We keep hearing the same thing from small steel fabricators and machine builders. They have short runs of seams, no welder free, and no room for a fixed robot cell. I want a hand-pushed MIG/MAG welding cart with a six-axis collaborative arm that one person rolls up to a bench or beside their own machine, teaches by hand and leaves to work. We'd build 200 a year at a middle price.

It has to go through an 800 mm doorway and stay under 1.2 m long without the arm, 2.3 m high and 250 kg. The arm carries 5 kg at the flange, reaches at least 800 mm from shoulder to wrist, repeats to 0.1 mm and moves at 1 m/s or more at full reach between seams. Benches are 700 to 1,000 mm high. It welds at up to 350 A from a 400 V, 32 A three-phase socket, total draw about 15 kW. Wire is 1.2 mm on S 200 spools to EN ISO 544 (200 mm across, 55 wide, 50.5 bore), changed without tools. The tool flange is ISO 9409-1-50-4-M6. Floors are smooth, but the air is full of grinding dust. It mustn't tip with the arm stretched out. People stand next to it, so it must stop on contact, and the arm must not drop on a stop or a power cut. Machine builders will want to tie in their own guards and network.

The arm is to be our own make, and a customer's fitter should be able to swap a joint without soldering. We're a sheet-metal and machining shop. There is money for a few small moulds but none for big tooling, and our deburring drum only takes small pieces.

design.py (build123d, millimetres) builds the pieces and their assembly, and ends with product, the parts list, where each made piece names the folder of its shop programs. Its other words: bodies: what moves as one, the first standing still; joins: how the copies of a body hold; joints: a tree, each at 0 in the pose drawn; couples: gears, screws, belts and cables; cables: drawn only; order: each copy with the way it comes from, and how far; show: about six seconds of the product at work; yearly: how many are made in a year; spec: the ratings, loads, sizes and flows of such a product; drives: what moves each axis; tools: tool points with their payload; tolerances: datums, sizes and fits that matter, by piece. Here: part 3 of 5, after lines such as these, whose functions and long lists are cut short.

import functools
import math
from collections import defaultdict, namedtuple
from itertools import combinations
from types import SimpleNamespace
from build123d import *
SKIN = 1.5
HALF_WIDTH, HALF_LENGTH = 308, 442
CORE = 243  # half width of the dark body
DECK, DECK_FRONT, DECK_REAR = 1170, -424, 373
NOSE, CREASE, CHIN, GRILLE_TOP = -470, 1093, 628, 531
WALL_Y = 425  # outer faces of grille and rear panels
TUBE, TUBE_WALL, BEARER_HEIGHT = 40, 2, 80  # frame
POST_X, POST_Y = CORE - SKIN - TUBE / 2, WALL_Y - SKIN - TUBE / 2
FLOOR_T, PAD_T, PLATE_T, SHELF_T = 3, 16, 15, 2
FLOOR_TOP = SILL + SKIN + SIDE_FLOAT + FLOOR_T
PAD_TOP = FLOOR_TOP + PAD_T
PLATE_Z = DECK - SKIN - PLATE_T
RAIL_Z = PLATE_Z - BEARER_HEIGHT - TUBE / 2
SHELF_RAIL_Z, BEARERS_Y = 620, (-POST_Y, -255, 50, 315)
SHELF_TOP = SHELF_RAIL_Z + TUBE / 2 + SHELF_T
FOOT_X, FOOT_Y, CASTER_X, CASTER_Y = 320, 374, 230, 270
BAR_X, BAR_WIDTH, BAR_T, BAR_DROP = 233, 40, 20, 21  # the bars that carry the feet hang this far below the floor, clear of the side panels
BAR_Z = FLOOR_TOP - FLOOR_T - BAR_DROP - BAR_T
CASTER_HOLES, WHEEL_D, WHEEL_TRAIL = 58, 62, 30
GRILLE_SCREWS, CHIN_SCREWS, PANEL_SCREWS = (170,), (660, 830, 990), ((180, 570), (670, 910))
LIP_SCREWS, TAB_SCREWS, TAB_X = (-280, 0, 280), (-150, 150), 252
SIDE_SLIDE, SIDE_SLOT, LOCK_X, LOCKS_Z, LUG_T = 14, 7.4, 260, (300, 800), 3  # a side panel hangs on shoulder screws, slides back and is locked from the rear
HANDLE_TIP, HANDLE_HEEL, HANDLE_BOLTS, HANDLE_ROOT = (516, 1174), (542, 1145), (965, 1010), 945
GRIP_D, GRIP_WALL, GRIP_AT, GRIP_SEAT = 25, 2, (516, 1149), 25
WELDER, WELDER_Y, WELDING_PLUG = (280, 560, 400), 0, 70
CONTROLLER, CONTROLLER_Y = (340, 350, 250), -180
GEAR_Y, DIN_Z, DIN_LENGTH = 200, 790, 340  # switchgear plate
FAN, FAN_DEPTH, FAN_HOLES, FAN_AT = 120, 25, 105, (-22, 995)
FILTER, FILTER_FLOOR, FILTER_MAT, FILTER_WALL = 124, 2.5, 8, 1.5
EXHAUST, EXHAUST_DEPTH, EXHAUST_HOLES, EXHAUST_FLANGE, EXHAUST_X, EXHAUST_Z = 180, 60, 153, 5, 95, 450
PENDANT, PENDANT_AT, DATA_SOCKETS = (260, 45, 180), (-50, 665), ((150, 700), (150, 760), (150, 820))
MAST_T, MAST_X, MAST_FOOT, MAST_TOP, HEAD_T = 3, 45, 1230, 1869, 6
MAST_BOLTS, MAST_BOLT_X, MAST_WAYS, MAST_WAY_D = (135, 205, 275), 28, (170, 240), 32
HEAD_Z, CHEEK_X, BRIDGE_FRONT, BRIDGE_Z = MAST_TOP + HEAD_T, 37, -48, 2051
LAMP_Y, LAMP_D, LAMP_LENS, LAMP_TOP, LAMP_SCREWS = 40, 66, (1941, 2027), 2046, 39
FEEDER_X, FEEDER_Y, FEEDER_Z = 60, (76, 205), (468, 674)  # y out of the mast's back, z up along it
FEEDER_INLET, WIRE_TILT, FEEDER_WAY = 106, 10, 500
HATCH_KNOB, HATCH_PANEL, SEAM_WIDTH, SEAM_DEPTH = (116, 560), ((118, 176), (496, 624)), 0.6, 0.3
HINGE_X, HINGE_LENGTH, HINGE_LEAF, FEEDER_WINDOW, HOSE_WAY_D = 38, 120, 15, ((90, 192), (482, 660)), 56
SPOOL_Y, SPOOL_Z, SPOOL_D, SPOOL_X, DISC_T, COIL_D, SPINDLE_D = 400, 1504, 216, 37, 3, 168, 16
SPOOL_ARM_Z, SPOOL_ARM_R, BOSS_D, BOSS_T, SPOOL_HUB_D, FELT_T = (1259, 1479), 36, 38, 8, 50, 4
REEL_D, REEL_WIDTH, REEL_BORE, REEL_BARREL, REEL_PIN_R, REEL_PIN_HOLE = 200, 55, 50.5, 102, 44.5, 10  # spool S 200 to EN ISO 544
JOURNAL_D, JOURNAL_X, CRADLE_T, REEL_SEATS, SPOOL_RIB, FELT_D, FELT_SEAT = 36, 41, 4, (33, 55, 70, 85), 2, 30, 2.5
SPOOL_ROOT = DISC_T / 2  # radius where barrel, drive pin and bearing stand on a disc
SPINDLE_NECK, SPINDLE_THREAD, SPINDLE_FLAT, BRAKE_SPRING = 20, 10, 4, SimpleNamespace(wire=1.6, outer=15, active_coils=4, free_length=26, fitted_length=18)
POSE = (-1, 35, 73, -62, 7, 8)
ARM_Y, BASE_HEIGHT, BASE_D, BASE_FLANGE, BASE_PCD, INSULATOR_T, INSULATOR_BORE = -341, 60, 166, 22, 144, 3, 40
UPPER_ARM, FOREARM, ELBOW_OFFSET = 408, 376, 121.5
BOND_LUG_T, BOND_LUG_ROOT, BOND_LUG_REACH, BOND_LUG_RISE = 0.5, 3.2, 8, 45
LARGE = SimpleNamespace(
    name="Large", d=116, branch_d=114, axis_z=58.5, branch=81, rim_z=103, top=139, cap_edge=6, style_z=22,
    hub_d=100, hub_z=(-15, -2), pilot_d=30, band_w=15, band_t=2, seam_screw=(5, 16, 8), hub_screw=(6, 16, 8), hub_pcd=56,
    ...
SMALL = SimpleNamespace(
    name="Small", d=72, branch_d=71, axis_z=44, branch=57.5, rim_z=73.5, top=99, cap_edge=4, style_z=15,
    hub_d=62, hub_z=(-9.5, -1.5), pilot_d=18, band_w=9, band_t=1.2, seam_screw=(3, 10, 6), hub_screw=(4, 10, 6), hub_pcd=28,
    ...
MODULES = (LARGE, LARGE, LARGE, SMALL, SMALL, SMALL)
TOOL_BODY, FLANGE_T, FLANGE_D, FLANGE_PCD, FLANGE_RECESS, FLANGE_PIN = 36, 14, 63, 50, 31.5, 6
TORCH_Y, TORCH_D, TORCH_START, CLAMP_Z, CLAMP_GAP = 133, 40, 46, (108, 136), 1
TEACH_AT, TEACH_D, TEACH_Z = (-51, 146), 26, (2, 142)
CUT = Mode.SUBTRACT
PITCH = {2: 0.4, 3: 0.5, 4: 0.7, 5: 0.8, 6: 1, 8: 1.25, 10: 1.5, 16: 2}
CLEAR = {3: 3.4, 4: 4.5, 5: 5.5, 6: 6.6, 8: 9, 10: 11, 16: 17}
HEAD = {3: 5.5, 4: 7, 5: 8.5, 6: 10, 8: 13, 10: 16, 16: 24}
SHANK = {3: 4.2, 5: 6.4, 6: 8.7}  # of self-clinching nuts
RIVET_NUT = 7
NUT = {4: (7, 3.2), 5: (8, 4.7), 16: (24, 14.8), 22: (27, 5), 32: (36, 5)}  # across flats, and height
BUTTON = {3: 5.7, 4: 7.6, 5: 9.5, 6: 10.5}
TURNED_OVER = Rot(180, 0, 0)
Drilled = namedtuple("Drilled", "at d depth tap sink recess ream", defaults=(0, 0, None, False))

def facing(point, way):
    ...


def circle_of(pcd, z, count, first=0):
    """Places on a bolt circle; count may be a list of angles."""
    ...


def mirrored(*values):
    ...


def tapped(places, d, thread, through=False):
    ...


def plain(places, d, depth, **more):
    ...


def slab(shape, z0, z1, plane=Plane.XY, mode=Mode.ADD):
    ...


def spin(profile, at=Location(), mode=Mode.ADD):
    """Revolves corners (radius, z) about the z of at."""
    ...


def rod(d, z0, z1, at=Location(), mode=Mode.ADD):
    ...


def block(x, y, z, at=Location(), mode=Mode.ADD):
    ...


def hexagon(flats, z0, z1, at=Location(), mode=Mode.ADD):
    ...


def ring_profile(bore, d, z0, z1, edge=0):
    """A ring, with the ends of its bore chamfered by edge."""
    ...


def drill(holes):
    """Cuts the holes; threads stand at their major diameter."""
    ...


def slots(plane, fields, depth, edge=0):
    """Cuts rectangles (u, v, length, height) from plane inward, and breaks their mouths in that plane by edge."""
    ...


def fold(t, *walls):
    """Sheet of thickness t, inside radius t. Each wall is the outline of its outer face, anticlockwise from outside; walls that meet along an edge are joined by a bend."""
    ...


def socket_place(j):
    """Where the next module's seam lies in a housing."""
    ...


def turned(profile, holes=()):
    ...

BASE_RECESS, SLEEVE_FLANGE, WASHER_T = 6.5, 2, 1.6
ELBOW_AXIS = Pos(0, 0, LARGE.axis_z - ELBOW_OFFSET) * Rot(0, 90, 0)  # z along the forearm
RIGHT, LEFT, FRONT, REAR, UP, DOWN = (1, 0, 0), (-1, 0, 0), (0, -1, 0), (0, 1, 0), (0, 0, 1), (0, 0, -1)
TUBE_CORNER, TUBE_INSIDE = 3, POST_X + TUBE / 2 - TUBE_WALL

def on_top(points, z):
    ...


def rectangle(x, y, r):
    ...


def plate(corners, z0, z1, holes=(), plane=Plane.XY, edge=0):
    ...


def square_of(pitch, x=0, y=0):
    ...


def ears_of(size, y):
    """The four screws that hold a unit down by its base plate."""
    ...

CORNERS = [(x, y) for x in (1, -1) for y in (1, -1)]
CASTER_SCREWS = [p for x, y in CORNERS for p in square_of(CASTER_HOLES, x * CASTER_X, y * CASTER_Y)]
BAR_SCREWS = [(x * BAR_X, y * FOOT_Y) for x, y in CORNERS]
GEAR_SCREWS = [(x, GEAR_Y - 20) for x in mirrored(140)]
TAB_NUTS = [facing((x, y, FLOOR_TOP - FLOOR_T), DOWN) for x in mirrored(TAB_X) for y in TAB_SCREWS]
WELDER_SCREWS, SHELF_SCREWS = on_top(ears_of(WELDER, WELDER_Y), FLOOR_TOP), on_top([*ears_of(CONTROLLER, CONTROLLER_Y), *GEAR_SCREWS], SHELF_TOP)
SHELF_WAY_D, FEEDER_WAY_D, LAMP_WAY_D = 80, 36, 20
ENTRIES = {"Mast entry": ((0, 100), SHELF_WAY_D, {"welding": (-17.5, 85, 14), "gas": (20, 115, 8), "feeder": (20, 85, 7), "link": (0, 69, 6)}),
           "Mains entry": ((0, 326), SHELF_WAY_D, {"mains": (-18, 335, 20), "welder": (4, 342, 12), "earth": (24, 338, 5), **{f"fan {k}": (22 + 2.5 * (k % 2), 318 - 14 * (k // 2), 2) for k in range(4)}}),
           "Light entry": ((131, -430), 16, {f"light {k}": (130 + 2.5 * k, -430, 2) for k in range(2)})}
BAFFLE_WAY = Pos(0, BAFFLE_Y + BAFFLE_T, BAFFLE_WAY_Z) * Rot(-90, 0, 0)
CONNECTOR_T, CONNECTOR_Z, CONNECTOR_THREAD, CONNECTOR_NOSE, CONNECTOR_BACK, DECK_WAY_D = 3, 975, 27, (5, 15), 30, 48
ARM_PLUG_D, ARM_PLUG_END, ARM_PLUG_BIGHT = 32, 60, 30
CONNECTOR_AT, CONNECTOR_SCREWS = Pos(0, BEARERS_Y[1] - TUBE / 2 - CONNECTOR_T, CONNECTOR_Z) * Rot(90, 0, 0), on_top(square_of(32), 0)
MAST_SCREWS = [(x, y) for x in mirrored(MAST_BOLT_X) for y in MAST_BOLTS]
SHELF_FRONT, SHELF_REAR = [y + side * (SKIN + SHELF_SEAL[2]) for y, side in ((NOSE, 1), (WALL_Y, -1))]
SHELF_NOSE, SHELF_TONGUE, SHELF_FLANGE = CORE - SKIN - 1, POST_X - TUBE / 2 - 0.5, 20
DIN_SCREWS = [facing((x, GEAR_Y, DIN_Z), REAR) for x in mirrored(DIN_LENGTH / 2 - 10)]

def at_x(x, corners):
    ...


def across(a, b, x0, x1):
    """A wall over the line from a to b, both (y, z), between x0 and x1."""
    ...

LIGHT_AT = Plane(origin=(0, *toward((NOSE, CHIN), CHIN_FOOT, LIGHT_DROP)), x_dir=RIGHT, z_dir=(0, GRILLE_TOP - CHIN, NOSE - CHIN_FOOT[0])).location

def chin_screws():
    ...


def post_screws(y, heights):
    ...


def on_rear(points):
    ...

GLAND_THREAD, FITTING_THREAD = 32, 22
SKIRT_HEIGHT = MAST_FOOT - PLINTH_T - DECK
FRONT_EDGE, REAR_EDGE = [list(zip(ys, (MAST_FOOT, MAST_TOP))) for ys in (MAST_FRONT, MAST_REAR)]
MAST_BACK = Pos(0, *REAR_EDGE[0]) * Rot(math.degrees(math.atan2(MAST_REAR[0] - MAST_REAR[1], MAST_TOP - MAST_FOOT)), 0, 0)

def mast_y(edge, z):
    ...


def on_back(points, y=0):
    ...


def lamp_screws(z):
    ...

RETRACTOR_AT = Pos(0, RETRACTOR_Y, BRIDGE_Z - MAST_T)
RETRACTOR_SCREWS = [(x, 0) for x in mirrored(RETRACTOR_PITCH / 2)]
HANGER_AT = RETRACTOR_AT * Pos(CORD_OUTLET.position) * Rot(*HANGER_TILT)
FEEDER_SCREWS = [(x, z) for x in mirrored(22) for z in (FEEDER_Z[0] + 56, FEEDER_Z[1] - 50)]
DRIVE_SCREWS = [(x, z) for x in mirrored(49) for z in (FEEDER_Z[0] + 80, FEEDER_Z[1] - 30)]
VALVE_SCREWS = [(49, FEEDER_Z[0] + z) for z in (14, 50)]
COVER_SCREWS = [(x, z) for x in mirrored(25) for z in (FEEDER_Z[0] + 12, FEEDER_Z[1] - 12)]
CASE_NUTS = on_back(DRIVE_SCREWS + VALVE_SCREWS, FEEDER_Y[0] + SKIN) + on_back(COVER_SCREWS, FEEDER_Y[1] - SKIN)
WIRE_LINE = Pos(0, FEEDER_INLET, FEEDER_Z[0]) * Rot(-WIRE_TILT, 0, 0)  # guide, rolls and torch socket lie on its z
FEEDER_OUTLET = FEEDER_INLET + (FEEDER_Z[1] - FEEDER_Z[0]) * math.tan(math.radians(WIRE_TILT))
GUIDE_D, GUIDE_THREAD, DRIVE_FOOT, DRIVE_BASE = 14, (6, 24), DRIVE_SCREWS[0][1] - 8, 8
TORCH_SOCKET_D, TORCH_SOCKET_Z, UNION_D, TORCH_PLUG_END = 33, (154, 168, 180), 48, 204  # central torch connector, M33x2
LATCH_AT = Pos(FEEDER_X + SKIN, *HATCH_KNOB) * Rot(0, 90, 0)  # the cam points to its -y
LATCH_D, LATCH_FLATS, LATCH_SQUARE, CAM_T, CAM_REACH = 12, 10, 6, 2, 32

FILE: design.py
HINGE_AT = Pos(HINGE_X, FEEDER_Y[1] + 2 * SKIN, sum(FEEDER_Z) / 2)


def feeder_bracket_holes():
    return [*plain(on_back(FEEDER_SCREWS, FEEDER_Y[0]), SHANK[5], MAST_T), *plain(on_back([(0, FEEDER_WAY)], FEEDER_Y[0]), FEEDER_WAY_D, MAST_T)]


def make_feeder_bracket():
    x, y, z0, z1 = 40, FEEDER_Y[0], FEEDER_Z[0] + 4, FEEDER_Z[1] - 26
    leg = [(0, z0), (y, z0), (y, z1), (0, z1)]
    with BuildPart() as part:
        fold(MAST_T, across((y, z1), (y, z0), -x, x), at_x(x, leg), at_x(-x, leg[::-1]))
        drill(feeder_bracket_holes())
    return part.part


def feeder_case_holes():
    face, (z0, z1) = FEEDER_Y[0] + SKIN, FEEDER_Z
    return [*plain(on_back(FEEDER_SCREWS, face), 6, SKIN), *plain(on_back([(0, FEEDER_WAY)], face), FEEDER_WAY_D + 8, SKIN), *plain(CASE_NUTS, SHANK[3], SKIN),
            Drilled(Pos(0, FEEDER_OUTLET, z1), HOSE_WAY_D, SKIN), Drilled(Pos(0, FEEDER_INLET, z0 + SKIN), 20, SKIN)]


def make_feeder_case():
    (y0, y1), (z0, z1), x = FEEDER_Y, FEEDER_Z, FEEDER_X - SKIN - 0.3
    path = [(y1 - SKIN, z0 + 20), (y1 - SKIN, z0), (y0, z0), (y0, z1), (y1 - SKIN, z1), (y1 - SKIN, z1 - 20)]
    with BuildPart() as part:
        fold(SKIN, *[across(a, b, *mirrored(-x + 2 * (k in (0, 4)))) for k, (a, b) in enumerate(zip(path, path[1:]))])
        drill(feeder_case_holes())
    return part.part


def make_feeder_cover():
    (y0, y1), (z0, z1) = FEEDER_Y, FEEDER_Z
    side = [(y0, z0), (y1, z0), (y1, z1), (y0, z1)]
    with BuildPart() as part:
        fold(SKIN, across((y1, z1), (y1, z0), -FEEDER_X, FEEDER_X), at_x(FEEDER_X, side), at_x(-FEEDER_X, side[::-1]))
        slab(rectangle(*FEEDER_WINDOW, 4), FEEDER_X - SKIN, FEEDER_X, Plane.YZ, CUT)
        drill(plain(on_back(COVER_SCREWS, y1), 4, SKIN))
    return part.part


def hatch_seams():
    """The lines on the hatch: a panel that gives way to the latch, and a seam from it to the top edge."""
    ((y0, y1), (z0, z1)), z = HATCH_PANEL, HATCH_KNOB[1]
    return [(y0, z + 14), (y0 - 8, z + 22), (y0 - 8, z1), (y1, z1), (y1, z0), (y0, z0), (y0, z - 14)], [(y0 - 8, z1), (y0 - 6, z1 + 4), (y0 - 6, FEEDER_Z[1])]


def hatch_blank():
    (y0, y1), (z0, z1), x = FEEDER_Y, FEEDER_Z, FEEDER_X + SKIN
    with BuildPart() as part:
        fold(SKIN, at_x(x, [(y0, z0), (y1 + SKIN, z0), (y1 + SKIN, z1), (y0, z1)]), across((y1 + SKIN, z1), (y1 + SKIN, z0), HINGE_X + 3, x))
        with BuildSketch(Plane(LATCH_AT)):
            Circle(LATCH_D / 2 + 0.1)
            Rectangle(LATCH_FLATS + 0.2, 2 * LATCH_D, mode=Mode.INTERSECT)
        extrude(amount=-SKIN, mode=CUT)
    return part.part


def make_feeder_hatch():
    """The feeder's whole side swings open, and bares guide, rolls and torch plug."""
    with BuildPart() as part:
        add(hatch_blank())
        for line in hatch_seams():
            for a, b in zip(line, line[1:]):
                along = Plane(origin=(FEEDER_X + SKIN, *a), x_dir=(0, b[0] - a[0], b[1] - a[1]), z_dir=RIGHT).location
                block((-SEAM_WIDTH / 2, math.dist(a, b) + SEAM_WIDTH / 2), mirrored(SEAM_WIDTH / 2), (-SEAM_DEPTH, 1), along, CUT)
    return part.part


def hinge_half(moving):
    """The fixed leaf has the outer knuckles and the pin; the leaves meet when the hatch is wide open."""
    knuckle, end = HINGE_LENGTH / 6, HINGE_LENGTH / 2
    with BuildPart() as part:
        if moving:
            block((3, HINGE_LEAF), (-SKIN, 0), mirrored(end))
            block((0, 3), (-SKIN, 0), mirrored(knuckle - 0.2))
            rod(5, *mirrored(0.2 - knuckle))
            rod(2.6, -end, end, mode=CUT)
        else:
            block((-HINGE_LEAF, -3), (-2 * SKIN, 0), mirrored(end))
            for span in ((knuckle, end), (-end, -knuckle)):
                block((-3, 0), (-2 * SKIN, 0), span)
                rod(5, *span)
            rod(2.5, -end, end)
    return part.part


def make_latch_body():
    """It snaps into the hatch; the slot in its flange stops the knob after a quarter turn."""
    r = LATCH_D / 2
    with BuildPart() as part:
        spin([(4.05, 0.1 - 2 * SKIN), (r - 0.2, 0.1 - 2 * SKIN), (r + 0.6, -SKIN - 0.3), (r + 0.6, -SKIN - 0.1), (r, -SKIN - 0.1), (r, 0), (4.05, 0)])
        block(mirrored(LATCH_FLATS / 2), mirrored(LATCH_D), (-5, 0), mode=Mode.INTERSECT)
        spin(ring_profile(8.1, 18, 0, 2.5))
        block((-1, 6), (-1, 6), (1, 2.5), mode=CUT)
    return part.part


def make_hatch_knob():
    with BuildPart() as part:
        spin([(0, -2 * SKIN), (4, -2 * SKIN), (4, 2.6), (8, 2.6), (8, 4), (4, 6), (0, 6)])
        block(mirrored(1), (0, 5.5), (1.2, 2.6))
        slab([(-10, 4), (10, 4), (4, 17), (-4, 17)], -2, 2, Plane.XZ)
        block(mirrored(LATCH_SQUARE / 2), mirrored(LATCH_SQUARE / 2), (0.1 - 2 * SKIN - CAM_T, -2 * SKIN))
        drill(knob_holes())
    return part.part


def knob_holes():
    return tapped([Pos(0, 0, 0.1 - 2 * SKIN - CAM_T) * TURNED_OVER], 4, 10.5, through=True)


def make_latch_cam():
    """Turns in behind the frame of the feeder's window"""
    with BuildPart() as part:
        slab([(-7, 7, 3), (7, 7, 3), (5, -CAM_REACH, 4), (-5, -CAM_REACH, 4)], -2 * SKIN - CAM_T, -2 * SKIN)
        block(mirrored(LATCH_SQUARE / 2 + 0.1), mirrored(LATCH_SQUARE / 2 + 0.1), (-10, 0), mode=CUT)
    return part.part


def make_wire_drive():
    """Four-roll drive on an insulating base, with its gear motor and the hose's central socket. The base's pockets over the feeder's screws are blind: 4 mm of it lie between them and the live roll plate."""
    face, z0, z1 = FEEDER_Y[0] + SKIN, DRIVE_FOOT, DRIVE_SCREWS[1][1] + 8
    with BuildPart() as part:
        block(mirrored(56), (face, face + DRIVE_BASE), (z0 - 6, z1))
        block((-23, -7), (face + DRIVE_BASE, 176), (z0, z0 + 84))
        block((-44, -23), (110, 140), (z0, z0 + 12))  # terminal of the welding lead
        block((-7, 26), (face + DRIVE_BASE, 110), (z0, z0 + 12))  # control socket
        rod(60, -55, -23, facing((0, 130, z0 + 52), RIGHT))
        rod(30, -7, 7, [WIRE_LINE * facing((0, y, z), RIGHT) for y in mirrored(15.5) for z in (104, 138)])
        rod(20, GUIDE_THREAD[0], 86, WIRE_LINE)
        rod(GUIDE_D, 0, GUIDE_THREAD[1] + 2, WIRE_LINE, CUT)
        rod(TORCH_SOCKET_D, TORCH_SOCKET_Z[0], TORCH_SOCKET_Z[2], WIRE_LINE)
        rod(14, 0, DRIVE_BASE / 2, on_back([p for p in FEEDER_SCREWS if p[1] > z0], face), CUT)
        drill(plain(on_back(DRIVE_SCREWS, face + DRIVE_BASE), CLEAR[3], DRIVE_BASE))
    return part.part


def make_torch_plug():
    """The hose's plug with its union nut, which is turned by hand through the hatch."""
    _, start, face = TORCH_SOCKET_Z
    r, nut_r = TORCH_SOCKET_D / 2, UNION_D / 2
    return turned([(0, face), (r, face), (r, start), (nut_r, start, 1), (nut_r, face + 10, 3), (19, face + 10), (18, TORCH_PLUG_END), (0, TORCH_PLUG_END)])


def make_gas_valve():
    face, (x, z0), z1 = FEEDER_Y[0] + SKIN, VALVE_SCREWS[0], VALVE_SCREWS[1][1]
    with BuildPart() as part:
        block((x - 8, x + 8), (face, face + 4), (z0 - 5, z1 + 5))
        block((x - 16, x + 8), (face + 4, face + 50), (z0 + 6, z1 - 6))
        drill(plain(on_back(VALVE_SCREWS, face + 4), CLEAR[3], 4))
    return part.part


def make_wire_inlet():
    shoulder, end = GUIDE_THREAD
    return turned([(1, -76), (4, -82), (8.5, -82), (8.5, -46), (10.5, -44), (10.5, -38), (8, -34), (8, shoulder), (GUIDE_D / 2, shoulder), (GUIDE_D / 2, end), (1, end)])


def make_spool_arm():
    with BuildPart() as part:
        with BuildSketch(Plane.YZ.offset(-MAST_T / 2)):
            centre = Vector(SPOOL_Y, SPOOL_Z)
            roots = [Vector(mast_y(REAR_EDGE, z), z) for z in SPOOL_ARM_Z]
            touches = [centre + (p - centre).normalized().rotate(Axis.Z, s * math.degrees(math.acos(SPOOL_ARM_R / (p - centre).length))) * SPOOL_ARM_R for p, s in zip(roots, (1, -1))]
            Polygon(roots[0], touches[0], centre, touches[1], roots[1], align=None)
            with Locations(centre):
                Circle(SPOOL_ARM_R)
                Circle(SPINDLE_NECK / 2 + 0.2, mode=CUT)
        extrude(amount=MAST_T)
    return part.part


def make_spindle_boss():
    return turned(ring_profile(SPINDLE_NECK + 0.4, BOSS_D, 0, BOSS_T))


def make_brake_boss():
    """Its flat keeps the spindle from turning"""
    with BuildPart() as part:
        spin(ring_profile(SPINDLE_THREAD + 0.4, BOSS_D, 0, BOSS_T))
        block((SPINDLE_FLAT + 0.2, SPINDLE_THREAD), mirrored(SPINDLE_THREAD / 2), (0, BOSS_T))
    return part.part


def make_spool_cradle():
    """Open at the top: it carries the spool's journal while the spindle is out"""
    with BuildPart() as part:
        spin(ring_profile(JOURNAL_D + 1, JOURNAL_D + 20, *mirrored(-CRADLE_T / 2)))
        block((-JOURNAL_D, 0), mirrored(JOURNAL_D), mirrored(CRADLE_T), mode=CUT)
    return part.part

# The spindle's neck bears on the right disc, and the spring under the hand nut draws the whole pack against the felt at the left arm:
# 55 N clamp the spool and brake it with 0.3 N m. Hub and discs are plastic, so the live wire meets no metal.
SPINDLE_END, HAND_NUT = MAST_X + BOSS_T, (20, 13, 40, 23)  # collar, its height, rim and height
NUT_Z = -SPINDLE_END - BRAKE_SPRING.fitted_length
SPINDLE_TIP, SPINDLE_SCREW = NUT_Z - HAND_NUT[3], 33


def spindle_profile():
    tip, r, neck, head = SPINDLE_THREAD / 2, SPINDLE_D / 2, SPINDLE_NECK / 2, SPINDLE_END + 1.5
    return [(0, SPINDLE_TIP), (tip - 1, SPINDLE_TIP), (tip, SPINDLE_TIP + 1), (tip, -JOURNAL_X), (r, 3 - JOURNAL_X), (r, JOURNAL_X), (neck - 0.5, JOURNAL_X), (neck, JOURNAL_X + 0.5), (neck, head), (12, head),
            (12, head + 2.5), (11.5, head + 3), (0, head + 3)]


def make_spindle():
    with BuildPart() as part:
        spin(spindle_profile())
        block((SPINDLE_FLAT, SPINDLE_D), mirrored(SPINDLE_D), (SPINDLE_TIP, -JOURNAL_X), mode=CUT)
    return part.part


def make_brake_spring():
    return turned(ring_profile(BRAKE_SPRING.outer - 2 * BRAKE_SPRING.wire, BRAKE_SPRING.outer, 0, BRAKE_SPRING.fitted_length))


def make_hand_nut():
    collar, step, rim, height = HAND_NUT
    return turned([(SPINDLE_THREAD / 2, 0), (collar / 2, 0), (collar / 2, step), (rim / 2, step, 1), (rim / 2, height, 1), (SPINDLE_THREAD / 2, height)])


SPOOL_INNER, SPOOL_BORE = SPOOL_X - DISC_T, SPINDLE_D + 0.5


def spool_cheek(at):
    """A disc with its bearing, its journal, and the rings that stiffen it and that the spool's flange lies on."""
    bore, seat, floor, felt, rib, root = SPOOL_BORE / 2, REEL_WIDTH / 2, JOURNAL_X - FELT_SEAT, FELT_D / 2 + 0.2, SPOOL_RIB / 2, DISC_T / 5
    flank = [(rib + 0.2 + root, SPOOL_INNER), (rib + 0.2, SPOOL_INNER - root), (rib, seat)]
    rings = [(r + side * u, z) for r in REEL_SEATS for side in (-1, 1) for u, z in flank[::-side]]
    spin([(bore + 0.1, seat), (bore + 2.4, seat), (bore + 2.5, SPOOL_INNER, SPOOL_ROOT), *rings, (SPOOL_D / 2, SPOOL_INNER), (SPOOL_D / 2, SPOOL_X), (JOURNAL_D / 2, SPOOL_X),
          (JOURNAL_D / 2 - 0.1, JOURNAL_X), (felt, JOURNAL_X), (felt, floor), (bore + 0.1, floor), (bore, SPOOL_INNER)], at)


def make_spool_hub():
    """The left disc with the barrel, the pin that drives the spool, and four notches that drive the right disc."""
    r, end, tip, notch = SPOOL_HUB_D / 2, SPOOL_INNER - 1, 12 - REEL_WIDTH / 2, SPOOL_RIB / 2 + 0.3
    with BuildPart() as part:
        spool_cheek(TURNED_OVER)
        spin([(r - 3.6, -SPOOL_INNER), (r, -SPOOL_INNER), (r - 0.6, end - 1), (r - 1.2, end), (r - 2.4, end)])
        spin([(1.8, -SPOOL_INNER), (4.6, -SPOOL_INNER), (4.4, tip - 1), (3.5, tip), (2, tip)], Pos(REEL_PIN_R, 0, 0))
        feet = part.edges().filter_by(GeomType.CIRCLE).filter_by(lambda e: abs(e.arc_center.Z + SPOOL_INNER) < 1e-6)
        fillet(feet.filter_by(lambda e: e.arc_center.X > r or JOURNAL_D / 2 < e.radius < r + 1), SPOOL_ROOT)
        for turn in (0, 90):
            slab([(-notch, REEL_WIDTH / 2 - 1), (notch, REEL_WIDTH / 2 - 1), (notch + 0.3, end), (-notch - 0.3, end)], -r, r, Plane(Rot(0, 0, turn) * Plane.XZ.location), CUT)
    return part.part


def make_spool_disc():
    """The spindle's neck bears on its boss."""
    bore, seat, rib, floor = SPOOL_BORE / 2, REEL_WIDTH / 2, SPOOL_RIB / 2, JOURNAL_X - FELT_SEAT
    with BuildPart() as part:
        spool_cheek(Location())
        spin([(bore + 0.1, floor), (bore + 3, floor), (bore + 3, JOURNAL_X), (bore + 0.1, JOURNAL_X)])
        for turn in (0, 90, 180, 270):
            slab([(-rib, seat), (rib, seat), (rib + 0.2, SPOOL_INNER), (-rib - 0.2, SPOOL_INNER)], bore + 1, REEL_SEATS[0], Plane(Rot(0, 0, turn) * Plane.XZ.location))
    return part.part


def make_drag_washer():
    return turned(ring_profile(SPINDLE_D + 1, FELT_D, 0, FELT_T))


def make_wire_reel():
    z, bore, barrel = REEL_WIDTH / 2, REEL_BORE / 2, REEL_BARREL / 2
    return turned([(bore, -z), (REEL_D / 2, -z), (REEL_D / 2, 3 - z), (barrel, 3 - z), (barrel, z - 3), (REEL_D / 2, z - 3), (REEL_D / 2, z), (bore, z)], [Drilled(Pos(REEL_PIN_R, 0, -z) * TURNED_OVER, REEL_PIN_HOLE, 20)])


def make_wire_coil():
    return turned(ring_profile(REEL_BARREL, COIL_D, *mirrored(3 - REEL_WIDTH / 2)))


# ---------------------------------------------------------------- bought units
CASTER_PLATE, CASTER_TOP = 4, FLOOR_TOP - FLOOR_T


def make_caster_plate():
    with BuildPart() as part:
        slab(rectangle(mirrored(-37), mirrored(-37), 7), CASTER_TOP - CASTER_PLATE, CASTER_TOP)
        rod(56, CASTER_TOP - 13, CASTER_TOP - CASTER_PLATE)
        spin([(0, CASTER_TOP - 13), (0, CASTER_TOP - 22), (12, CASTER_TOP - 22), (12, CASTER_TOP - 19.1), (8, CASTER_TOP - 19.1), (8, CASTER_TOP - 13)])
        drill(plain(on_top(square_of(CASTER_HOLES), CASTER_TOP), CLEAR[8], CASTER_PLATE))
    return part.part


WHEEL_AT = Pos(0, WHEEL_TRAIL, WHEEL_D / 2 + 1) * Rot(0, 90, 0)


def make_caster_fork():
    """The swivel's drum, with a window on the side away from the wheel."""
    top, axle = CASTER_TOP - 13.1, WHEEL_D / 2 + 1
    with BuildPart() as part:
        spin([(8.05, top), (30, top, 4), (30, 16), (26, 16), (26, top - 5.9), (8.05, top - 5.9)])
        block(mirrored(31), (0, 31), (0, top - 10), mode=CUT)
        for x in (-21, 17):
            slab([(-18, 16), (WHEEL_TRAIL + 14, 16, 12), (WHEEL_TRAIL + 14, axle + 8, 10), (18, top - 6), (-18, top - 6)], x, x + 4, Plane.YZ)
        block(mirrored(16), (-31, -15), (38, 66), mode=CUT)
        rod(10, -21, 21, WHEEL_AT)
        for end in (WHEEL_AT, WHEEL_AT * TURNED_OVER):
            spin([(0, 21), (7, 21), (5, 23.5), (0, 24)], end)
    return part.part


def make_caster_wheel():
    return turned([(5.05, -16.8), (12, -16.8), (13, -15), (WHEEL_D / 2, -15, 4), (WHEEL_D / 2, 15, 4), (13, 15), (12, 16.8), (5.05, 16.8)])


FOOT_DOWN, FOOT_UP, FOOT_HEXAGON, FOOT_NUT_Z, SOLE_T = 14, 12, (16, 32), 33, 2.5
FOOT_TOP = BAR_Z + BAR_T + FOOT_DOWN


def make_levelling_foot():
    with BuildPart() as part:
        spin([(0, SOLE_T), (40, SOLE_T), (40, 7, 3), (14, 16), (8, 16), (8, FOOT_TOP), (0, FOOT_TOP)])
        hexagon(24, *FOOT_HEXAGON)
    return part.part


def make_foot_sole():
    return turned([(0, 0), (38, 0), (38, SOLE_T), (0, SOLE_T)])


def cabinet_unit(size):
    """A closed unit on a base plate with a flange along each side."""
    w, length, h = size
    slab(rectangle(mirrored(-w / 2 - 24), mirrored(-length / 2), 4), 0, 3)
    slab(rectangle(mirrored(-w / 2), mirrored(-length / 2), 8), 3, h)
    return on_top(ears_of(size, 0), 3)


WELDER_OUTLETS, CONTROLLER_PLUGS, PLUG_ROWS = mirrored(70), (-120, -60, 0, 60, 120), (190, 130)
WELDER_SOCKETS, PLUG_PIN, PLUG_CAM = [facing((x, -WELDER[1] / 2 - 20, 200), FRONT) for x in WELDER_OUTLETS], 13, 2


def make_welder():
    with BuildPart() as part:
        drill(plain(cabinet_unit(WELDER), CLEAR[6], 3))
        rod(36, -20, 0, WELDER_SOCKETS)
        rod(PLUG_PIN, -18, 0, WELDER_SOCKETS, CUT)
        rod(24, 0, 20, [facing((x, WELDER[1] / 2, 340), REAR) for x in WELDER_OUTLETS])
        slots(Plane.XZ.offset(WELDER[1] / 2), [(0, z, 220, 6) for z in range(40, 160, 16)], 4)
    return part.part


def make_welding_plug():
    """Twist-lock plug 35-50 to EN 60974-12."""
    r = PLUG_PIN / 2
    return turned([(0, -16), (r - 0.5, -16), (r, -15), (r, 0), (15, 0), (15, 35), (10, WELDING_PLUG), (0, WELDING_PLUG)])


def make_pendant():
    """Teach pendant with touch screen and stop button"""
    width, depth, height = PENDANT
    with BuildPart() as part:
        slab(rectangle(mirrored(-width / 2), (0, height), 12), -depth - 4, -4, Plane.XZ)
        slab(rectangle((15 - width / 2, width / 2 - 60), (25, height - 15), 3), -depth - 4, -depth - 3, Plane.XZ, CUT)
        spin([(0, 0), (9, 0), (9, 8), (18, 8), (17, 16), (0, 19)], facing((width / 2 - 30, depth + 4, height - 30), REAR))
    return part.part


def make_controller():
    with BuildPart() as part:
        drill(plain(cabinet_unit(CONTROLLER), CLEAR[5], 3))
        rod(24, 0, 18, [facing((x, CONTROLLER[1] / 2, z), REAR) for z, row in zip(PLUG_ROWS, (CONTROLLER_PLUGS, CONTROLLER_PLUGS[:2] + CONTROLLER_PLUGS[3:])) for x in row])
    return part.part


def make_din_rail():
    """Top-hat rail to EN 60715, 35 x 7.5; z out of the plate."""
    half = [(13.5, 0), (13.5, 6.5), (17.5, 6.5), (17.5, 7.5), (12.5, 7.5), (12.5, 1)]
    return plate(half + [(-y, z) for y, z in half[::-1]], *mirrored(-DIN_LENGTH / 2), plain(on_top([(x, 0) for x in mirrored(DIN_LENGTH / 2 - 10)], 1), CLEAR[5], 1), Plane.YZ)


# Rail devices: x of the middle, width, height, depth.
DEVICES = {"Brake fuse": (-153, 8, 60, 55), "Welder breaker": (-120, 54, 86, 72), "Control breaker": (-73, 36, 86, 72), "Contactor": (-28, 45, 90, 92), "Safety relay": (12, 23, 100, 112),
           "Auxiliary supply": (55, 60, 110, 110), "Terminal block": (114, 55, 56, 46), "Earth block": (155, 26, 56, 46)}


def rail_device(name):
    _, w, h, deep = DEVICES[name]
    half = [(17.5, 7.5), (17.5, 6.5), (16, 6.5), (16, 3), (h / 2, 3), (h / 2, deep - 18), (22, deep - 18), (22, deep)]
    return plate(half + [(-y, z) for y, z in half[::-1]], -w / 2, w / 2, plane=Plane.YZ)


def impeller(size, depth):
    """Bores a fan's frame, and sets motor, struts and blades in it."""
    rod(size - 5, -depth, 0, mode=CUT)
    rod(0.35 * size, -depth, -1)
    for turn in (0, 90):
        block(mirrored(size / 2 - 1), mirrored(2.5), (-depth, 3 - depth), Rot(0, 0, turn))
    for place in circle_of(0.62 * size, -0.44 * depth, 7):
        block(mirrored(0.15 * size), mirrored(0.11 * size), mirrored(0.7), place * Rot(35, 0, 0))


def make_fan():
    with BuildPart() as part:
        slab(rectangle(mirrored(-FAN / 2), mirrored(-FAN / 2), 6), -FAN_DEPTH, 0)
        impeller(FAN, FAN_DEPTH)
        drill(plain(on_top(square_of(FAN_HOLES), 0), 4.3, FAN_DEPTH))
    return part.part


def filter_square(more):
    return rectangle(mirrored(-FILTER / 2 - more), mirrored(-FILTER / 2 - more), 6 + more)


FILTER_TOP = FILTER_FLOOR + FILTER_MAT


def make_filter_frame():
    """The fan's screws hold it; the cover snaps over the bead on its rim."""
    with BuildPart() as part:
        slab(filter_square(0), 0, FILTER_TOP)
        slab(filter_square(0.5), FILTER_TOP - 3, FILTER_TOP)
        slab(filter_square(-FILTER_WALL), FILTER_FLOOR, FILTER_TOP, mode=CUT)
        rod(FAN - 6, 0, FILTER_FLOOR, mode=CUT)
        for turn in (0, 90):
            block(mirrored(FAN / 2), mirrored(1.5), (0, FILTER_FLOOR), Rot(0, 0, turn))
        drill(plain(on_top(square_of(FAN_HOLES), FILTER_FLOOR), CLEAR[4], FILTER_FLOOR))
    return part.part


def make_filter_mat():
    with BuildPart() as part:
        slab(filter_square(-FILTER_WALL), FILTER_FLOOR, FILTER_TOP)
        rod(9, FILTER_FLOOR, FILTER_FLOOR + 3, on_top(square_of(FAN_HOLES), 0), CUT)
    return part.part


def make_filter_cover():
    with BuildPart() as part:
        slab(filter_square(0.6 + FILTER_WALL), FILTER_TOP - 4.5, FILTER_TOP + FILTER_WALL)
        slab(filter_square(0.6), FILTER_TOP - 3.1, FILTER_TOP, mode=CUT)
        slab(filter_square(0.1), 0, FILTER_TOP, mode=CUT)
        slots(Plane.XY.offset(FILTER_TOP + FILTER_WALL), [(u, v, 54, 7) for u in mirrored(28.5) for v in range(-54, 55, 9)], FILTER_WALL)
    return part.part


def make_exhaust_fan():
    with BuildPart() as part:
        slab(rectangle(mirrored(-EXHAUST / 2), mirrored(-EXHAUST / 2), 12), -EXHAUST_FLANGE, 0)
        rod(EXHAUST - 1, -EXHAUST_DEPTH, 0)
        impeller(EXHAUST, EXHAUST_DEPTH)
        drill(plain(on_top(square_of(EXHAUST_HOLES), 0), CLEAR[4], EXHAUST_FLANGE))
    return part.part


def isolator_holes():
    return tapped(on_top(square_of(48), 0), 4, 10)


def make_isolator():
    with BuildPart() as part:
        block(mirrored(32), mirrored(32), (-70, 0))
        rod(40, 0, 12)
        block(mirrored(5), mirrored(19), (12, 30))
        drill(isolator_holes())
    return part.part


def panel_fitting(head, bore=0, back=30, neck=FITTING_THREAD):
    """A fitting with a threaded neck; head is its profile outside the panel."""
    r = neck / 2
    return turned([(bore / 2, -back), (r - 1.5, -back), (r - 1.5, -12), (r, -12), (r, 0), *head, (bore / 2, head[-1][1])])


def make_arm_connector():
    """Flanged socket on which the cart's leads end."""
    with BuildPart() as part:
        rod(CONNECTOR_THREAD, -CONNECTOR_BACK, CONNECTOR_NOSE[1])
        slab(rectangle(mirrored(-21), mirrored(-21), 5), 0, 3)
        drill(plain(within(HERE, CONNECTOR_SCREWS, 3), CLEAR[4], 3))
    return part.part


def make_arm_plug():
    """The arm's plug with its union nut."""
    (start, face), r = CONNECTOR_NOSE, CONNECTOR_THREAD / 2
    return turned([(0, face), (r, face), (r, start), (ARM_PLUG_D / 2, start, 1), (ARM_PLUG_D / 2, face + 10, 1), (r, face + 10), (r - 2, ARM_PLUG_END), (0, ARM_PLUG_END)])


def make_sleeve():
    return turned([(4.1, -12), (5.45, -12), (5.45, 0), (8.5, 0), (8.5, SLEEVE_FLANGE), (4.1, SLEEVE_FLANGE)])


# ---------------------------------------------------------------- standard parts
def screw(d, length, head):
    with BuildPart() as part:
        shank = [(0, -length), (d / 2 - 0.4, -length), (d / 2, 0.4 - length)]
        spin(shank + head)
        top = head[-1][1]
        hexagon(round(0.7 * d, 1), top - 0.35 * d, top, mode=CUT)
    return part.part


def cap_screw(d, length):
    r = HEAD[d] / 2
    return screw(d, length, [(d / 2, 0), (r, 0), (r, 0.9 * d), (r - 0.1 * d, d), (0, d)])


def button_screw(d, length):
    r, h = BUTTON[d] / 2, 0.55 * d
    return screw(d, length, [(d / 2, 0), (r, 0), (r, 0.15 * h), (0.9 * r, 0.4 * h), (0.5 * r, h), (0, h)])


def sunk_screw(d, length):
    return screw(d, length, [(d / 2, -0.62 * d), (1.12 * d, 0), (0, 0)])


def set_screw(d, length):
    return screw(d, length, [(d / 2, 0), (0, 0)])


def shoulder_screw(shoulder):
    """DIN 923: the shoulder stands on z = 0."""
    with BuildPart() as part:
        spin([(0, -7), (2.1, -7), (2.5, -6.6), (2.5, 0), (3.5, 0), (3.5, shoulder), (5.5, shoulder), (5.5, shoulder + 2.7), (0, shoulder + 2.7)])
        block(mirrored(6), mirrored(0.6), (shoulder + 1.4, shoulder + 3), mode=CUT)
    return part.part


def spacer_bore(length):
    return min(7.5, length - 1.5)


def spacer(length):
    with BuildPart() as part:
        hexagon(5.5, 0, length)
        rod(3, -6, 0)
        rod(3, length - spacer_bore(length), length, mode=CUT)
    return part.part


def nut(d):
    flats, height = NUT[d]
    with BuildPart() as part:
        hexagon(flats, 0, height)
        rod(d, 0, height, mode=CUT)
    return part.part


def clinch_nut(d, across, height):
    return turned([(d / 2, -0.9), (SHANK[d] / 2, -0.9), (SHANK[d] / 2, 0), (across / 2, 0), (across / 2, height), (d / 2, height)])


def make_rivet_nut():
    return turned(ring_profile(5, RIVET_NUT, -11, 0))


def bush(d, grip, barb=True):
    """A nylon cable bush for a hole of diameter d in a wall as thick as grip; its flange stands on z = 0."""
    r, end = d / 2 - 0.3, -grip - 4
    nose = [(r - 0.4, end), (r + 0.9, -grip - 0.9), (r + 0.9, -grip - 0.3), (r, -grip - 0.3)] if barb else [(r, end)]
    return turned([(r - 1.4, end), *nose, (r, 0), (r + 3, 0), (r + 3, 1.5), (r - 1.4, 1.5, 1)])


def make_earth_lug():
    with BuildPart() as part:
        spin(ring_profile(5.3, 11, 0, 1))
        block((4, 12), mirrored(3.5), (0, 1))
        rod(7, 10, 20, Pos(0, 0, 3.5) * Rot(0, 90, 0))
    return part.part


BOND_BARREL = Pos(BOND_LUG_ROOT, 0, BOND_LUG_T / 2) * Rot(0, 90 - BOND_LUG_RISE, 0)


def make_bond_lug():
    """A ring terminal whose barrel is bent up."""
    with BuildPart() as part:
        spin(ring_profile(3.2, 6, 0, BOND_LUG_T))
        block((2, BOND_LUG_ROOT + 0.2), mirrored(1.5), (0, BOND_LUG_T))
        block(mirrored(BOND_LUG_T / 2), mirrored(1.5), (0, 3.5), BOND_BARREL)
        rod(3.6, 3, BOND_LUG_REACH, BOND_BARREL)
    return part.part


def o_ring(bore, cord):
    with BuildPart() as part:
        Torus((bore + cord) / 2, cord / 2)
    return part.part


def make_serrated_washer():
    return turned(ring_profile(5.3, 10, 0, 1))


def make_earth_stud():
    """Its wide flange is masked in coating, and gives the lug a bare seat."""
    return turned([(0, -0.02), (6.5, -0.02), (6.5, 1), (2.5, 1), (2.5, 12), (0, 12)])


def make_keyhole_stud():
    return turned([(0, -0.02), (3.25, -0.02), (3.25, 0.8), (2.5, 0.8), (2.5, SKIN + 0.5), (5.5, SKIN + 1), (5.5, SKIN + 2.5), (0, SKIN + 2.5)])


def dowel(d, length):
    r = d / 2 + 0.005
    return turned([(0, 0), (r - 0.4, 0), (r, 0.4), (r, length - 0.4), (r - 0.4, length), (0, length)])


# ---------------------------------------------------------------- places and order of assembly
PLACES, BODIES, JOINS, ORDER, CABLES = defaultdict(list), defaultdict(list, cart=[]), [], [], []
HERE, LUGS = Location(), {}


def point(place, *at):
    return [round(v, 3) for v in (place * Pos(*at or (0, 0, 0))).position]


def heading(place, way=UP):
    return [round(v, 5) for v in ((place * Pos(way)).position - place.position).normalized()]


def copy(piece, place=HERE, body="cart"):
    PLACES[piece].append(place)
    name = f"{piece}-{len(PLACES[piece])}"
    BODIES[body].append(name)
    return name


def step(steps, names, way=None, travel=60, frame=HERE):
    steps.append({"put": names, **({"from": heading(frame, way), "travel": travel} if way else {})})
    return names


def put(steps, piece, place=HERE, way=None, travel=60, body="cart"):
    """One copy, which comes from way in its own axes."""
    return step(steps, [copy(piece, place, body)], way, travel, place)[0]


def fasten(steps, piece, places, body="cart", travel=40, way=UP):
    """Screws and the like, each along its own axis; those that come from one side go in together."""
    sides = defaultdict(list)
    for place in places:
        sides[tuple(heading(place, way))].append(copy(piece, place, body))
    return [name for side, names in sides.items() for name in step(steps, names, side, travel)]


def thread_in(steps, piece, places, path):
    """Small parts in a close room; path gives each one's moves from its place outward."""
    for place in places:
        steps.append({"put": [copy(piece, place)], "path": [[round(v, 3) for v in move] for move in path(place.position)]})


def group(steps, name, inner, way=None, travel=60, frame=HERE):
    steps.append({"group": name, "steps": inner})
    step(steps, ["@" + name], way, travel, frame)


def join(kind, first, *others):
    JOINS.extend([first, other, kind] for other in others)


def within(frame, places, z=0):
    return [frame * p * Pos(0, 0, z) for p in places]


def clinched(piece, t, nuts, place=HERE):
    """The steps that press nuts into the back of a sheet of thickness t; nuts lists each size's holes."""
    steps = []
    sheet = put(steps, piece, place)
    for d, holes in nuts.items():
        join("press", sheet, *fasten(steps, f"Clinch nut M{d}", [p * TURNED_OVER for p in within(place, holes, -t)], travel=8))
    return steps


def line_hole(steps, piece, wall, place, travel=20):
    join("snap", put(steps, piece, place, UP, travel), wall)


def earth_point(steps, sheet, place, way):
    """A stud that is welded on before coating; the lug's lead leaves along way."""
    place = Plane(origin=place.position, x_dir=way, z_dir=heading(place)).location
    join("weld", put(steps, "Earth stud", place, UP, 30), sheet)
    for piece, z in (("Serrated washer", 1), ("Earth lug", 2), ("Nut M5", 3)):
        put(steps, piece, place * Pos(0, 0, z), UP, 30)
    LUGS[sheet] = point(place, 20, 0, 5.5), way


# The frame is one MAG weldment.
ORDER += clinched("Floor", FLOOR_T, {5: TAB_NUTS, 6: WELDER_SCREWS})
floor = "Floor-1"
pads, posts = [], []
for x, y in CORNERS:
    flip = Rot(180 * (y < 0), 180 * (x < 0), 0)
    pads += step(ORDER, [copy("Corner pad", Pos(0, 0, FLOOR_TOP + PAD_T / 2) * flip)], UP)
    posts.append(put(ORDER, "Front post" if y < 0 else "Rear post", Pos(x * POST_X, y * POST_Y, 0) * Rot(0, 0, 180 * (x < 0 < y)), UP))
    join("weld", pads[-1], floor, posts[-1])
for k, y in enumerate(mirrored(POST_Y)):
    join("weld", put(ORDER, "Sill rail", Pos(0, y, PAD_TOP + TUBE / 2), UP), posts[k], posts[k + 2])
baffle = put(ORDER, "Air baffle", HERE, UP)
for x in (0, 1):
    for z in LOCKS_Z:
        join("weld", put(ORDER, "Lock lug", Pos(0, 0, z) * Rot(0, 180 * x, 0), RIGHT), posts[2 * x])
shelf_rails = [put(ORDER, "Shelf rail", Pos(x, 0, SHELF_RAIL_Z), UP) for x in mirrored(POST_X)]
group(ORDER, "shelf", clinched("Shelf", SHELF_T, {5: SHELF_SCREWS}), UP)
join("weld", "Shelf-1", *shelf_rails)
join("weld", baffle, floor, "Shelf-1")
top_rails = [put(ORDER, "Top rail", Pos(x, 0, RAIL_Z) * Rot(0, 0, 180 * (x < 0)), UP) for x in mirrored(POST_X)]
for k in (0, 1):
    join("weld", shelf_rails[k], *posts[2 * k:2 * k + 2])
    join("weld", top_rails[k], *posts[2 * k:2 * k + 2])
bearers = [put(ORDER, "Deck bearer", Pos(0, y, PLATE_Z - BEARER_HEIGHT / 2), UP) for y in BEARERS_Y]
for bearer in bearers:
    join("weld", bearer, *top_rails)
arm_plate = put(ORDER, "Arm plate", HERE, UP)
join("weld", arm_plate, *bearers[:2])
thread_in(ORDER, "Connector plate", [CONNECTOR_AT], lambda p: [(0, -20, 0), (0, 0, -120), (HALF_WIDTH + 40, 0, 0)])
join("weld", "Connector plate-1", bearers[1])
join("weld", put(ORDER, "Mast plate", HERE, UP), *bearers[2:])
earth_point(ORDER, "Shelf-1", Pos(150, 60, SHELF_TOP), REAR)
for place in [*chin_screws(), *post_screws(-WALL_Y, GRILLE_SCREWS), *post_screws(WALL_Y, sum(PANEL_SCREWS, ()))]:
    join("crimp", put(ORDER, "Rivet nut", place * Pos(0, 0, -SKIN), UP, 15), posts[2 * (place.position.X < 0) + (place.position.Y < 0)])
HANGERS = [facing((x, y, RAIL_Z), (x, 0, 0)) for x in mirrored(CORE) for y in LIP_SCREWS]
for place in HANGERS:
    join("crimp", put(ORDER, "Rivet nut", place * Pos(0, 0, -SKIN), UP, 15), top_rails[place.position.X < 0])
for name, (middle, *_) in ENTRIES.items():
    line_hole(ORDER, name, "Shelf-1", Pos(*middle, SHELF_TOP))
for name, y, turn in (("Front shelf seal", SHELF_FRONT, 90), ("Rear shelf seal", SHELF_REAR, -90)):
    join("glue", put(ORDER, name, Pos(0, y, SHELF_TOP + SHELF_FLANGE / 2) * Rot(turn, 0, 0), UP, 20), "Shelf-1")
line_hole(ORDER, "Baffle bush", baffle, BAFFLE_WAY)

JOINTS, COUPLES, DRIVES = [], [], []


def hinge(name, on, moves, place, **more):
    JOINTS.append({"name": name, "type": "hinge", "on": on, "moves": moves, "at": point(place), "axis": heading(place), **more})


def screw_joint(name, on, place, d, travel, **more):
    hinge(name, on, name, place, type="screw", pitch=PITCH[d], range=[round(360 * v / PITCH[d]) for v in travel], **more)


for k, (x, y) in enumerate(CORNERS, 1):
    place, fork, wheel = Pos(x * CASTER_X, y * CASTER_Y, 0) * Rot(0, 0, 180 * (y > 0)), f"caster fork {k}", f"caster wheel {k}"
    step(ORDER, [copy("Caster plate", place), copy("Caster fork", place, fork), copy("Caster wheel", place * WHEEL_AT, wheel)], DOWN)
    hinge(f"swivel {k}", "cart", fork, place * Pos(0, 0, CASTER_TOP - 16))
    hinge(f"wheel {k}", fork, wheel, place * WHEEL_AT)
thread_in(ORDER, "Screw M8x20", [p * TURNED_OVER for p in on_top(CASTER_SCREWS, CASTER_TOP - CASTER_PLATE)], lambda p: [(0, 0, -25), (p.X - math.copysign(CASTER_X, p.X), 0, 0), (0, 0, -100)])
# The feet stand outside the panels, on two bars below the floor. Raised, they stay so low that they catch the cart if it leans on its casters.
fasten(ORDER, "Bar spacer", on_top(BAR_SCREWS, CASTER_TOP - BAR_DROP), way=DOWN)
for y in mirrored(FOOT_Y):
    put(ORDER, "Foot bar", Pos(0, y, BAR_Z), DOWN)
fasten(ORDER, "Screw M16x60", [p * TURNED_OVER for p in on_top(BAR_SCREWS, BAR_Z)], travel=70)
# Screwed down, the feet lift the wheels clear; each is then locked by running its nut up against its bar.
for k, place in enumerate(on_top([(x * FOOT_X, y * FOOT_Y) for x, y in CORNERS], 0), 1):
    steps, foot, lock = [], f"foot {k}", f"foot lock {k}"
    step(steps, [copy("Levelling foot", place, foot), copy("Foot sole", place, foot)])
    put(steps, "Lock nut M16", place * Pos(0, 0, FOOT_NUT_Z), UP, 80, lock)
    group(ORDER, foot, steps, DOWN)
    screw_joint(foot, "cart", place, 16, (-FOOT_DOWN, FOOT_UP))
    screw_joint(lock, foot, place, 16, (FOOT_HEXAGON[1] - FOOT_NUT_Z, BAR_Z - FOOT_NUT_Z - NUT[16][1]))

# Welder, controller and switchgear go in from the open sides.
ORDER.append({"put": [copy("Welder", Pos(0, WELDER_Y, FLOOR_TOP))], "path": [[0, -25, 0], [0, 0, 45], [520, 0, 0]]})
fasten(ORDER, "Welding plug", within(Pos(0, WELDER_Y, FLOOR_TOP), WELDER_SOCKETS))
thread_in(ORDER, "Screw M6x12", within(HERE, WELDER_SCREWS, 3), lambda p: [(0, 0, 60), (1.5 * p.X, 0, 0)])
put(ORDER, "Controller", Pos(0, CONTROLLER_Y, SHELF_TOP), RIGHT, 480)
fasten(ORDER, "Button screw M5x10", on_top(ears_of(CONTROLLER, CONTROLLER_Y), SHELF_TOP + 3))
DIN, gear = on_rear([(0, DIN_Z)])[0] * Pos(0, 0, GEAR_Y - WALL_Y), clinched("Switchgear plate", SHELF_T, {5: DIN_SCREWS})
din_rail = put(gear, "DIN rail", DIN, UP)
fasten(gear, "Button screw M5x10", within(HERE, DIN_SCREWS, 1))
for name, (x, *_) in DEVICES.items():
    join("clamp", put(gear, name, DIN * Pos(x, 0, 0), RIGHT, DIN_LENGTH), din_rail)
group(ORDER, "switchgear", gear, RIGHT, 460)
fasten(ORDER, "Button screw M5x10", on_top(GEAR_SCREWS, SHELF_TOP + SHELF_T))
put(ORDER, "Arm connector", CONNECTOR_AT, UP)
fasten(ORDER, "Screw M4x10", within(CONNECTOR_AT, CONNECTOR_SCREWS, 3))

# Skins: no screw shows from the front or the sides.
front = []
front_panel = put(front, "Front panel")
earth_point(front, front_panel, facing((150, NOSE + SKIN, 900), REAR), UP)
join("glue", put(front, "Light bar", LIGHT_AT, DOWN, 12), front_panel, put(front, "LED strip", LIGHT_AT, DOWN, 12))
group(ORDER, "front", front, FRONT, 120)
fasten(ORDER, "Button screw M5x10", chin_screws())
cover = []
join("weld", put(cover, "Top cover"), *[put(cover, "Cover skirt", Pos(x, 0, 0), DOWN) for x in mirrored(CORE - SKIN / 2)])
earth_point(cover, "Top cover-1", facing((150, 150, DECK - SKIN), DOWN), REAR)
group(ORDER, "top cover", cover, UP, 200)
fasten(ORDER, "Shoulder screw", HANGERS)
fasten(ORDER, "Long shoulder screw", TAB_NUTS)
handle = []
join("glue", put(handle, "Handle bar", facing((0, *GRIP_AT), RIGHT)), put(handle, "Right handle arm", HERE, RIGHT, 40), put(handle, "Left handle arm", HERE, LEFT, 40))
group(ORDER, "handle", handle, REAR, 120)
fasten(ORDER, "Screw M8x20", [facing((x, POST_Y, z), (-x, 0, 0)) for x in mirrored(TUBE_INSIDE) for z in HANDLE_BOLTS], travel=70)

# The mast is a second weldment, bolted to the deck from below.
mast = []
plinth = put(mast, "Plinth plate")
column = [put(mast, "Mast front", HERE, UP), put(mast, "Mast side", HERE, LEFT), put(mast, "Mast back", MAST_BACK, REAR)]
pillars = fasten(mast, "Plinth pillar", on_top(MAST_SCREWS, DECK), way=DOWN)
skirts = [step(mast, [copy("Plinth skirt", Pos(0, 0, DECK + SKIRT_HEIGHT / 2) * Rot(0, turn, 0))], DOWN)[0] for turn in (0, 180)]
gusset, head_plate = put(mast, "Mast gusset", HERE, FRONT), put(mast, "Head plate", HERE, UP)
cheeks = [put(mast, "Head cheek", Pos(x, 0, 0), UP) for x in mirrored(CHEEK_X + HEAD_T / 2)]
join("weld", plinth, *column, *pillars, *skirts, gusset)
join("weld", column[0], *column[1:], gusset)
join("weld", *column[1:])
join("weld", head_plate, *column, *cheeks)
join("weld", put(mast, "Hose bridge", HERE, UP), *cheeks)
group(mast, "feeder bracket", clinched("Feeder bracket", MAST_T, {5: on_back(FEEDER_SCREWS, FEEDER_Y[0])}, MAST_BACK), REAR, 60, MAST_BACK)
join("weld", "Feeder bracket-1", column[2])
SPOOL = Pos(0, SPOOL_Y, SPOOL_Z) * Rot(0, 90, 0)
spool_arms = []
for wall, s, boss in zip(column, (1, -1), ("Spindle boss", "Brake boss")):
    spool_arms.append(put(mast, "Spool arm", Pos(s * (MAST_X - MAST_T / 2), 0, 0), REAR))
    side = SPOOL * Rot(180 * (s < 0), 0, 0)
    join("weld", spool_arms[-1], wall, put(mast, boss, side * Pos(0, 0, MAST_X), UP), put(mast, "Spool cradle", side * Pos(0, 0, MAST_X - MAST_T - CRADLE_T / 2), DOWN, 30))
mast.append({"put": [copy("Lamp base"), copy("Lamp lens", Pos(0, LAMP_Y, 0)), copy("Lamp cap", Pos(0, LAMP_Y, 0))], "path": [[0, -150, 0]]})
thread_in(mast, "Screw M4x10", lamp_screws(HEAD_Z + 3), lambda p: [(0, 0, 15), (0, 3 * (p.Y - LAMP_Y), 0)])
join("clamp", put(mast, "Edge trim", HERE, FRONT, 20), "Hose bridge-1")
mast.append({"put": [copy("Hose retractor", RETRACTOR_AT), copy("Hose hanger", HANGER_AT)], "path": [[0, 0, -4], [0, -100, 0]]})
fasten(mast, "Button screw M4x10", within(RETRACTOR_AT, on_top(RETRACTOR_SCREWS, MAST_T)))
group(ORDER, "mast", mast, UP)
thread_in(ORDER, "Mast bush", within(MAST_BACK, on_back([(0, FEEDER_WAY)])), lambda p: [[12 * v for v in heading(MAST_BACK, REAR)], [90 * v for v in heading(MAST_BACK, DOWN)], (120, 0, 0)])
join("snap", "Mast bush-1", column[2])
thread_in(ORDER, "Screw M10x80", [p * TURNED_OVER for p in on_top(MAST_SCREWS, PLATE_Z)], lambda p: [(0, 0, -180), (0, HALF_LENGTH, 0)])
thread_in(ORDER, "Deck bush", [facing((0, y, PLATE_Z), DOWN) for y in MAST_WAYS], lambda p: [(0, 0, -180), (0, HALF_LENGTH, 0)])
join("glue", "Mast plate-1", "Deck bush-1", "Deck bush-2")
line_hole(ORDER, "Mast bush", "Feeder bracket-1", MAST_BACK * on_back([(0, FEEDER_WAY)], FEEDER_Y[0])[0])
group(ORDER, "feeder case", clinched("Feeder case", SKIN, {3: CASE_NUTS}, MAST_BACK), REAR, 60, MAST_BACK)
fasten(ORDER, "Button screw M5x10", within(MAST_BACK, on_back(FEEDER_SCREWS, FEEDER_Y[0] + SKIN)), travel=15)
ORDER.append({"put": [copy("Wire drive", MAST_BACK)], "path": [[4 * v for v in heading(MAST_BACK, REAR)], [130, 0, 0]]})
put(ORDER, "Gas valve", MAST_BACK, RIGHT)
for spots, base in ((DRIVE_SCREWS, DRIVE_BASE), (VALVE_SCREWS, 4)):
    thread_in(ORDER, f"Screw M3x{base + 4}", within(MAST_BACK, on_back(spots, FEEDER_Y[0] + SKIN + base)), lambda p: [[(base + 6) * v for v in heading(MAST_BACK, REAR)], (p.X, 0, 0)])

INLET = MAST_BACK * WIRE_LINE
put(ORDER, "Wire inlet", INLET, DOWN, 25)
line_hole(ORDER, "Hose bush", "Feeder case-1", MAST_BACK * Pos(0, FEEDER_OUTLET, FEEDER_Z[1]))
put(ORDER, "Torch plug", INLET, UP, 60)
lid, latch, hinge_at, latch_at = [], [], MAST_BACK * HINGE_AT, MAST_BACK * LATCH_AT
feeder_cover = put(lid, "Feeder cover", MAST_BACK)
hatch = put(lid, "Feeder hatch", MAST_BACK, REAR, 140, "hatch")
leaves = step(lid, [copy("Hinge leaf", hinge_at), copy("Hinge flap", hinge_at, "hatch")], REAR, 20, MAST_BACK)
join("weld", feeder_cover, leaves[0])
join("weld", hatch, leaves[1])
latch_body, knob = step(lid, [copy("Latch body", latch_at, "hatch"), copy("Hatch knob", latch_at, "hatch knob")], UP, 20, latch_at)
join("snap", latch_body, hatch)
cam = put(lid, "Latch cam", latch_at, DOWN, 20, "hatch knob")
put(lid, "Button screw M4x10", latch_at * Pos(0, 0, -2 * SKIN - CAM_T) * TURNED_OVER, UP, 20, "hatch knob")
group(ORDER, "feeder cover", lid, REAR, 140, MAST_BACK)
fasten(ORDER, "Button screw M3x6", within(MAST_BACK, on_back(COVER_SCREWS, FEEDER_Y[1])))
hinge("hatch", "cart", "hatch", hinge_at, range=[0, 180], after={"hatch knob": -90}, holds_by=[cam, feeder_cover])
hinge("hatch knob", "hatch", "hatch knob", latch_at, range=[-90, 0], holds_by=[knob, latch_body])
# To change the wire: hand nut and spring off, spindle out, the pack lifted from its cradles, the right disc taken off.
spool = []
spool_hub = put(spool, "Spool hub", SPOOL, body="spool")
felt = put(spool, "Drag washer", SPOOL * Pos(0, 0, FELT_SEAT - JOURNAL_X - FELT_T), DOWN, body="spool")
join("glue", felt, spool_hub)
step(spool, [copy("Wire reel", SPOOL, "spool"), copy("Wire coil", SPOOL, "spool")], UP, 80, SPOOL)
put(spool, "Spool disc", SPOOL, UP, body="spool")
ORDER += [{"group": "spool", "steps": spool}, {"put": ["@spool"], "path": [[0, 0, JOURNAL_D / 2 + 2], [0, 220, 0]]}]
put(ORDER, "Spindle", SPOOL, UP, 160)
put(ORDER, "Brake spring", SPOOL * Pos(0, 0, NUT_Z), DOWN)
put(ORDER, "Hand nut", SPOOL * Pos(0, 0, NUT_Z) * TURNED_OVER, UP, 40)
hinge("spool", "cart", "spool", SPOOL, holds_by=[felt, spool_arms[1]])

# The arm: the frame of each module, and of the socket that takes its hub.
# The screws of arm, torch holder, mast, casters, foot bars and cabinet units are set with thread lock; those of the plastic caps go in dry.
BASE = Pos(0, ARM_Y, DECK + BASE_HEIGHT)
J1 = BASE * Rot(0, 0, 180 + POSE[0])
J2 = J1 * socket_place(LARGE) * Rot(0, 0, 180 - POSE[1])
J3 = J2 * Pos(UPPER_ARM, 0, 0) * Rot(0, 0, 180)
ELBOW = J3 * Rot(0, 0, 180 - POSE[2])
FORE = ELBOW * ELBOW_AXIS
J4 = FORE * Pos(0, 0, FOREARM) * Rot(0, 90, 0) * Pos(0, 0, -SMALL.axis_z)
J5 = J4 * Rot(0, 0, 180 + POSE[3]) * socket_place(SMALL).inverse()
J6 = J5 * Rot(0, 0, 90 - POSE[4]) * socket_place(SMALL).inverse()
TOOL = J6 * Rot(0, 0, -90 - POSE[5])
FLANGE = TOOL * Pos(0, 0, -TOOL_BODY - FLANGE_T) * TURNED_OVER
TORCH, TEACH = FLANGE * Pos(0, TORCH_Y, 0), FLANGE * Pos(*TEACH_AT, 0)
FRAMES = (J1, J2, J3, J4, J5, J6)
SOCKETS = [frame * socket_place(j) for frame, j in zip(FRAMES, MODULES)]
HUBS = (BASE, SOCKETS[0], ELBOW, SOCKETS[4], SOCKETS[5], TOOL)
AXES = ("base", "shoulder", "elbow", "wrist 1", "wrist 2", "wrist 3")
LINKS = ("cart", "turret", "upper arm", "forearm", "first wrist", "second wrist", "tool")
HOUSED = [LINKS[k] for k in (1, 2, 2, 3, 4, 5)]
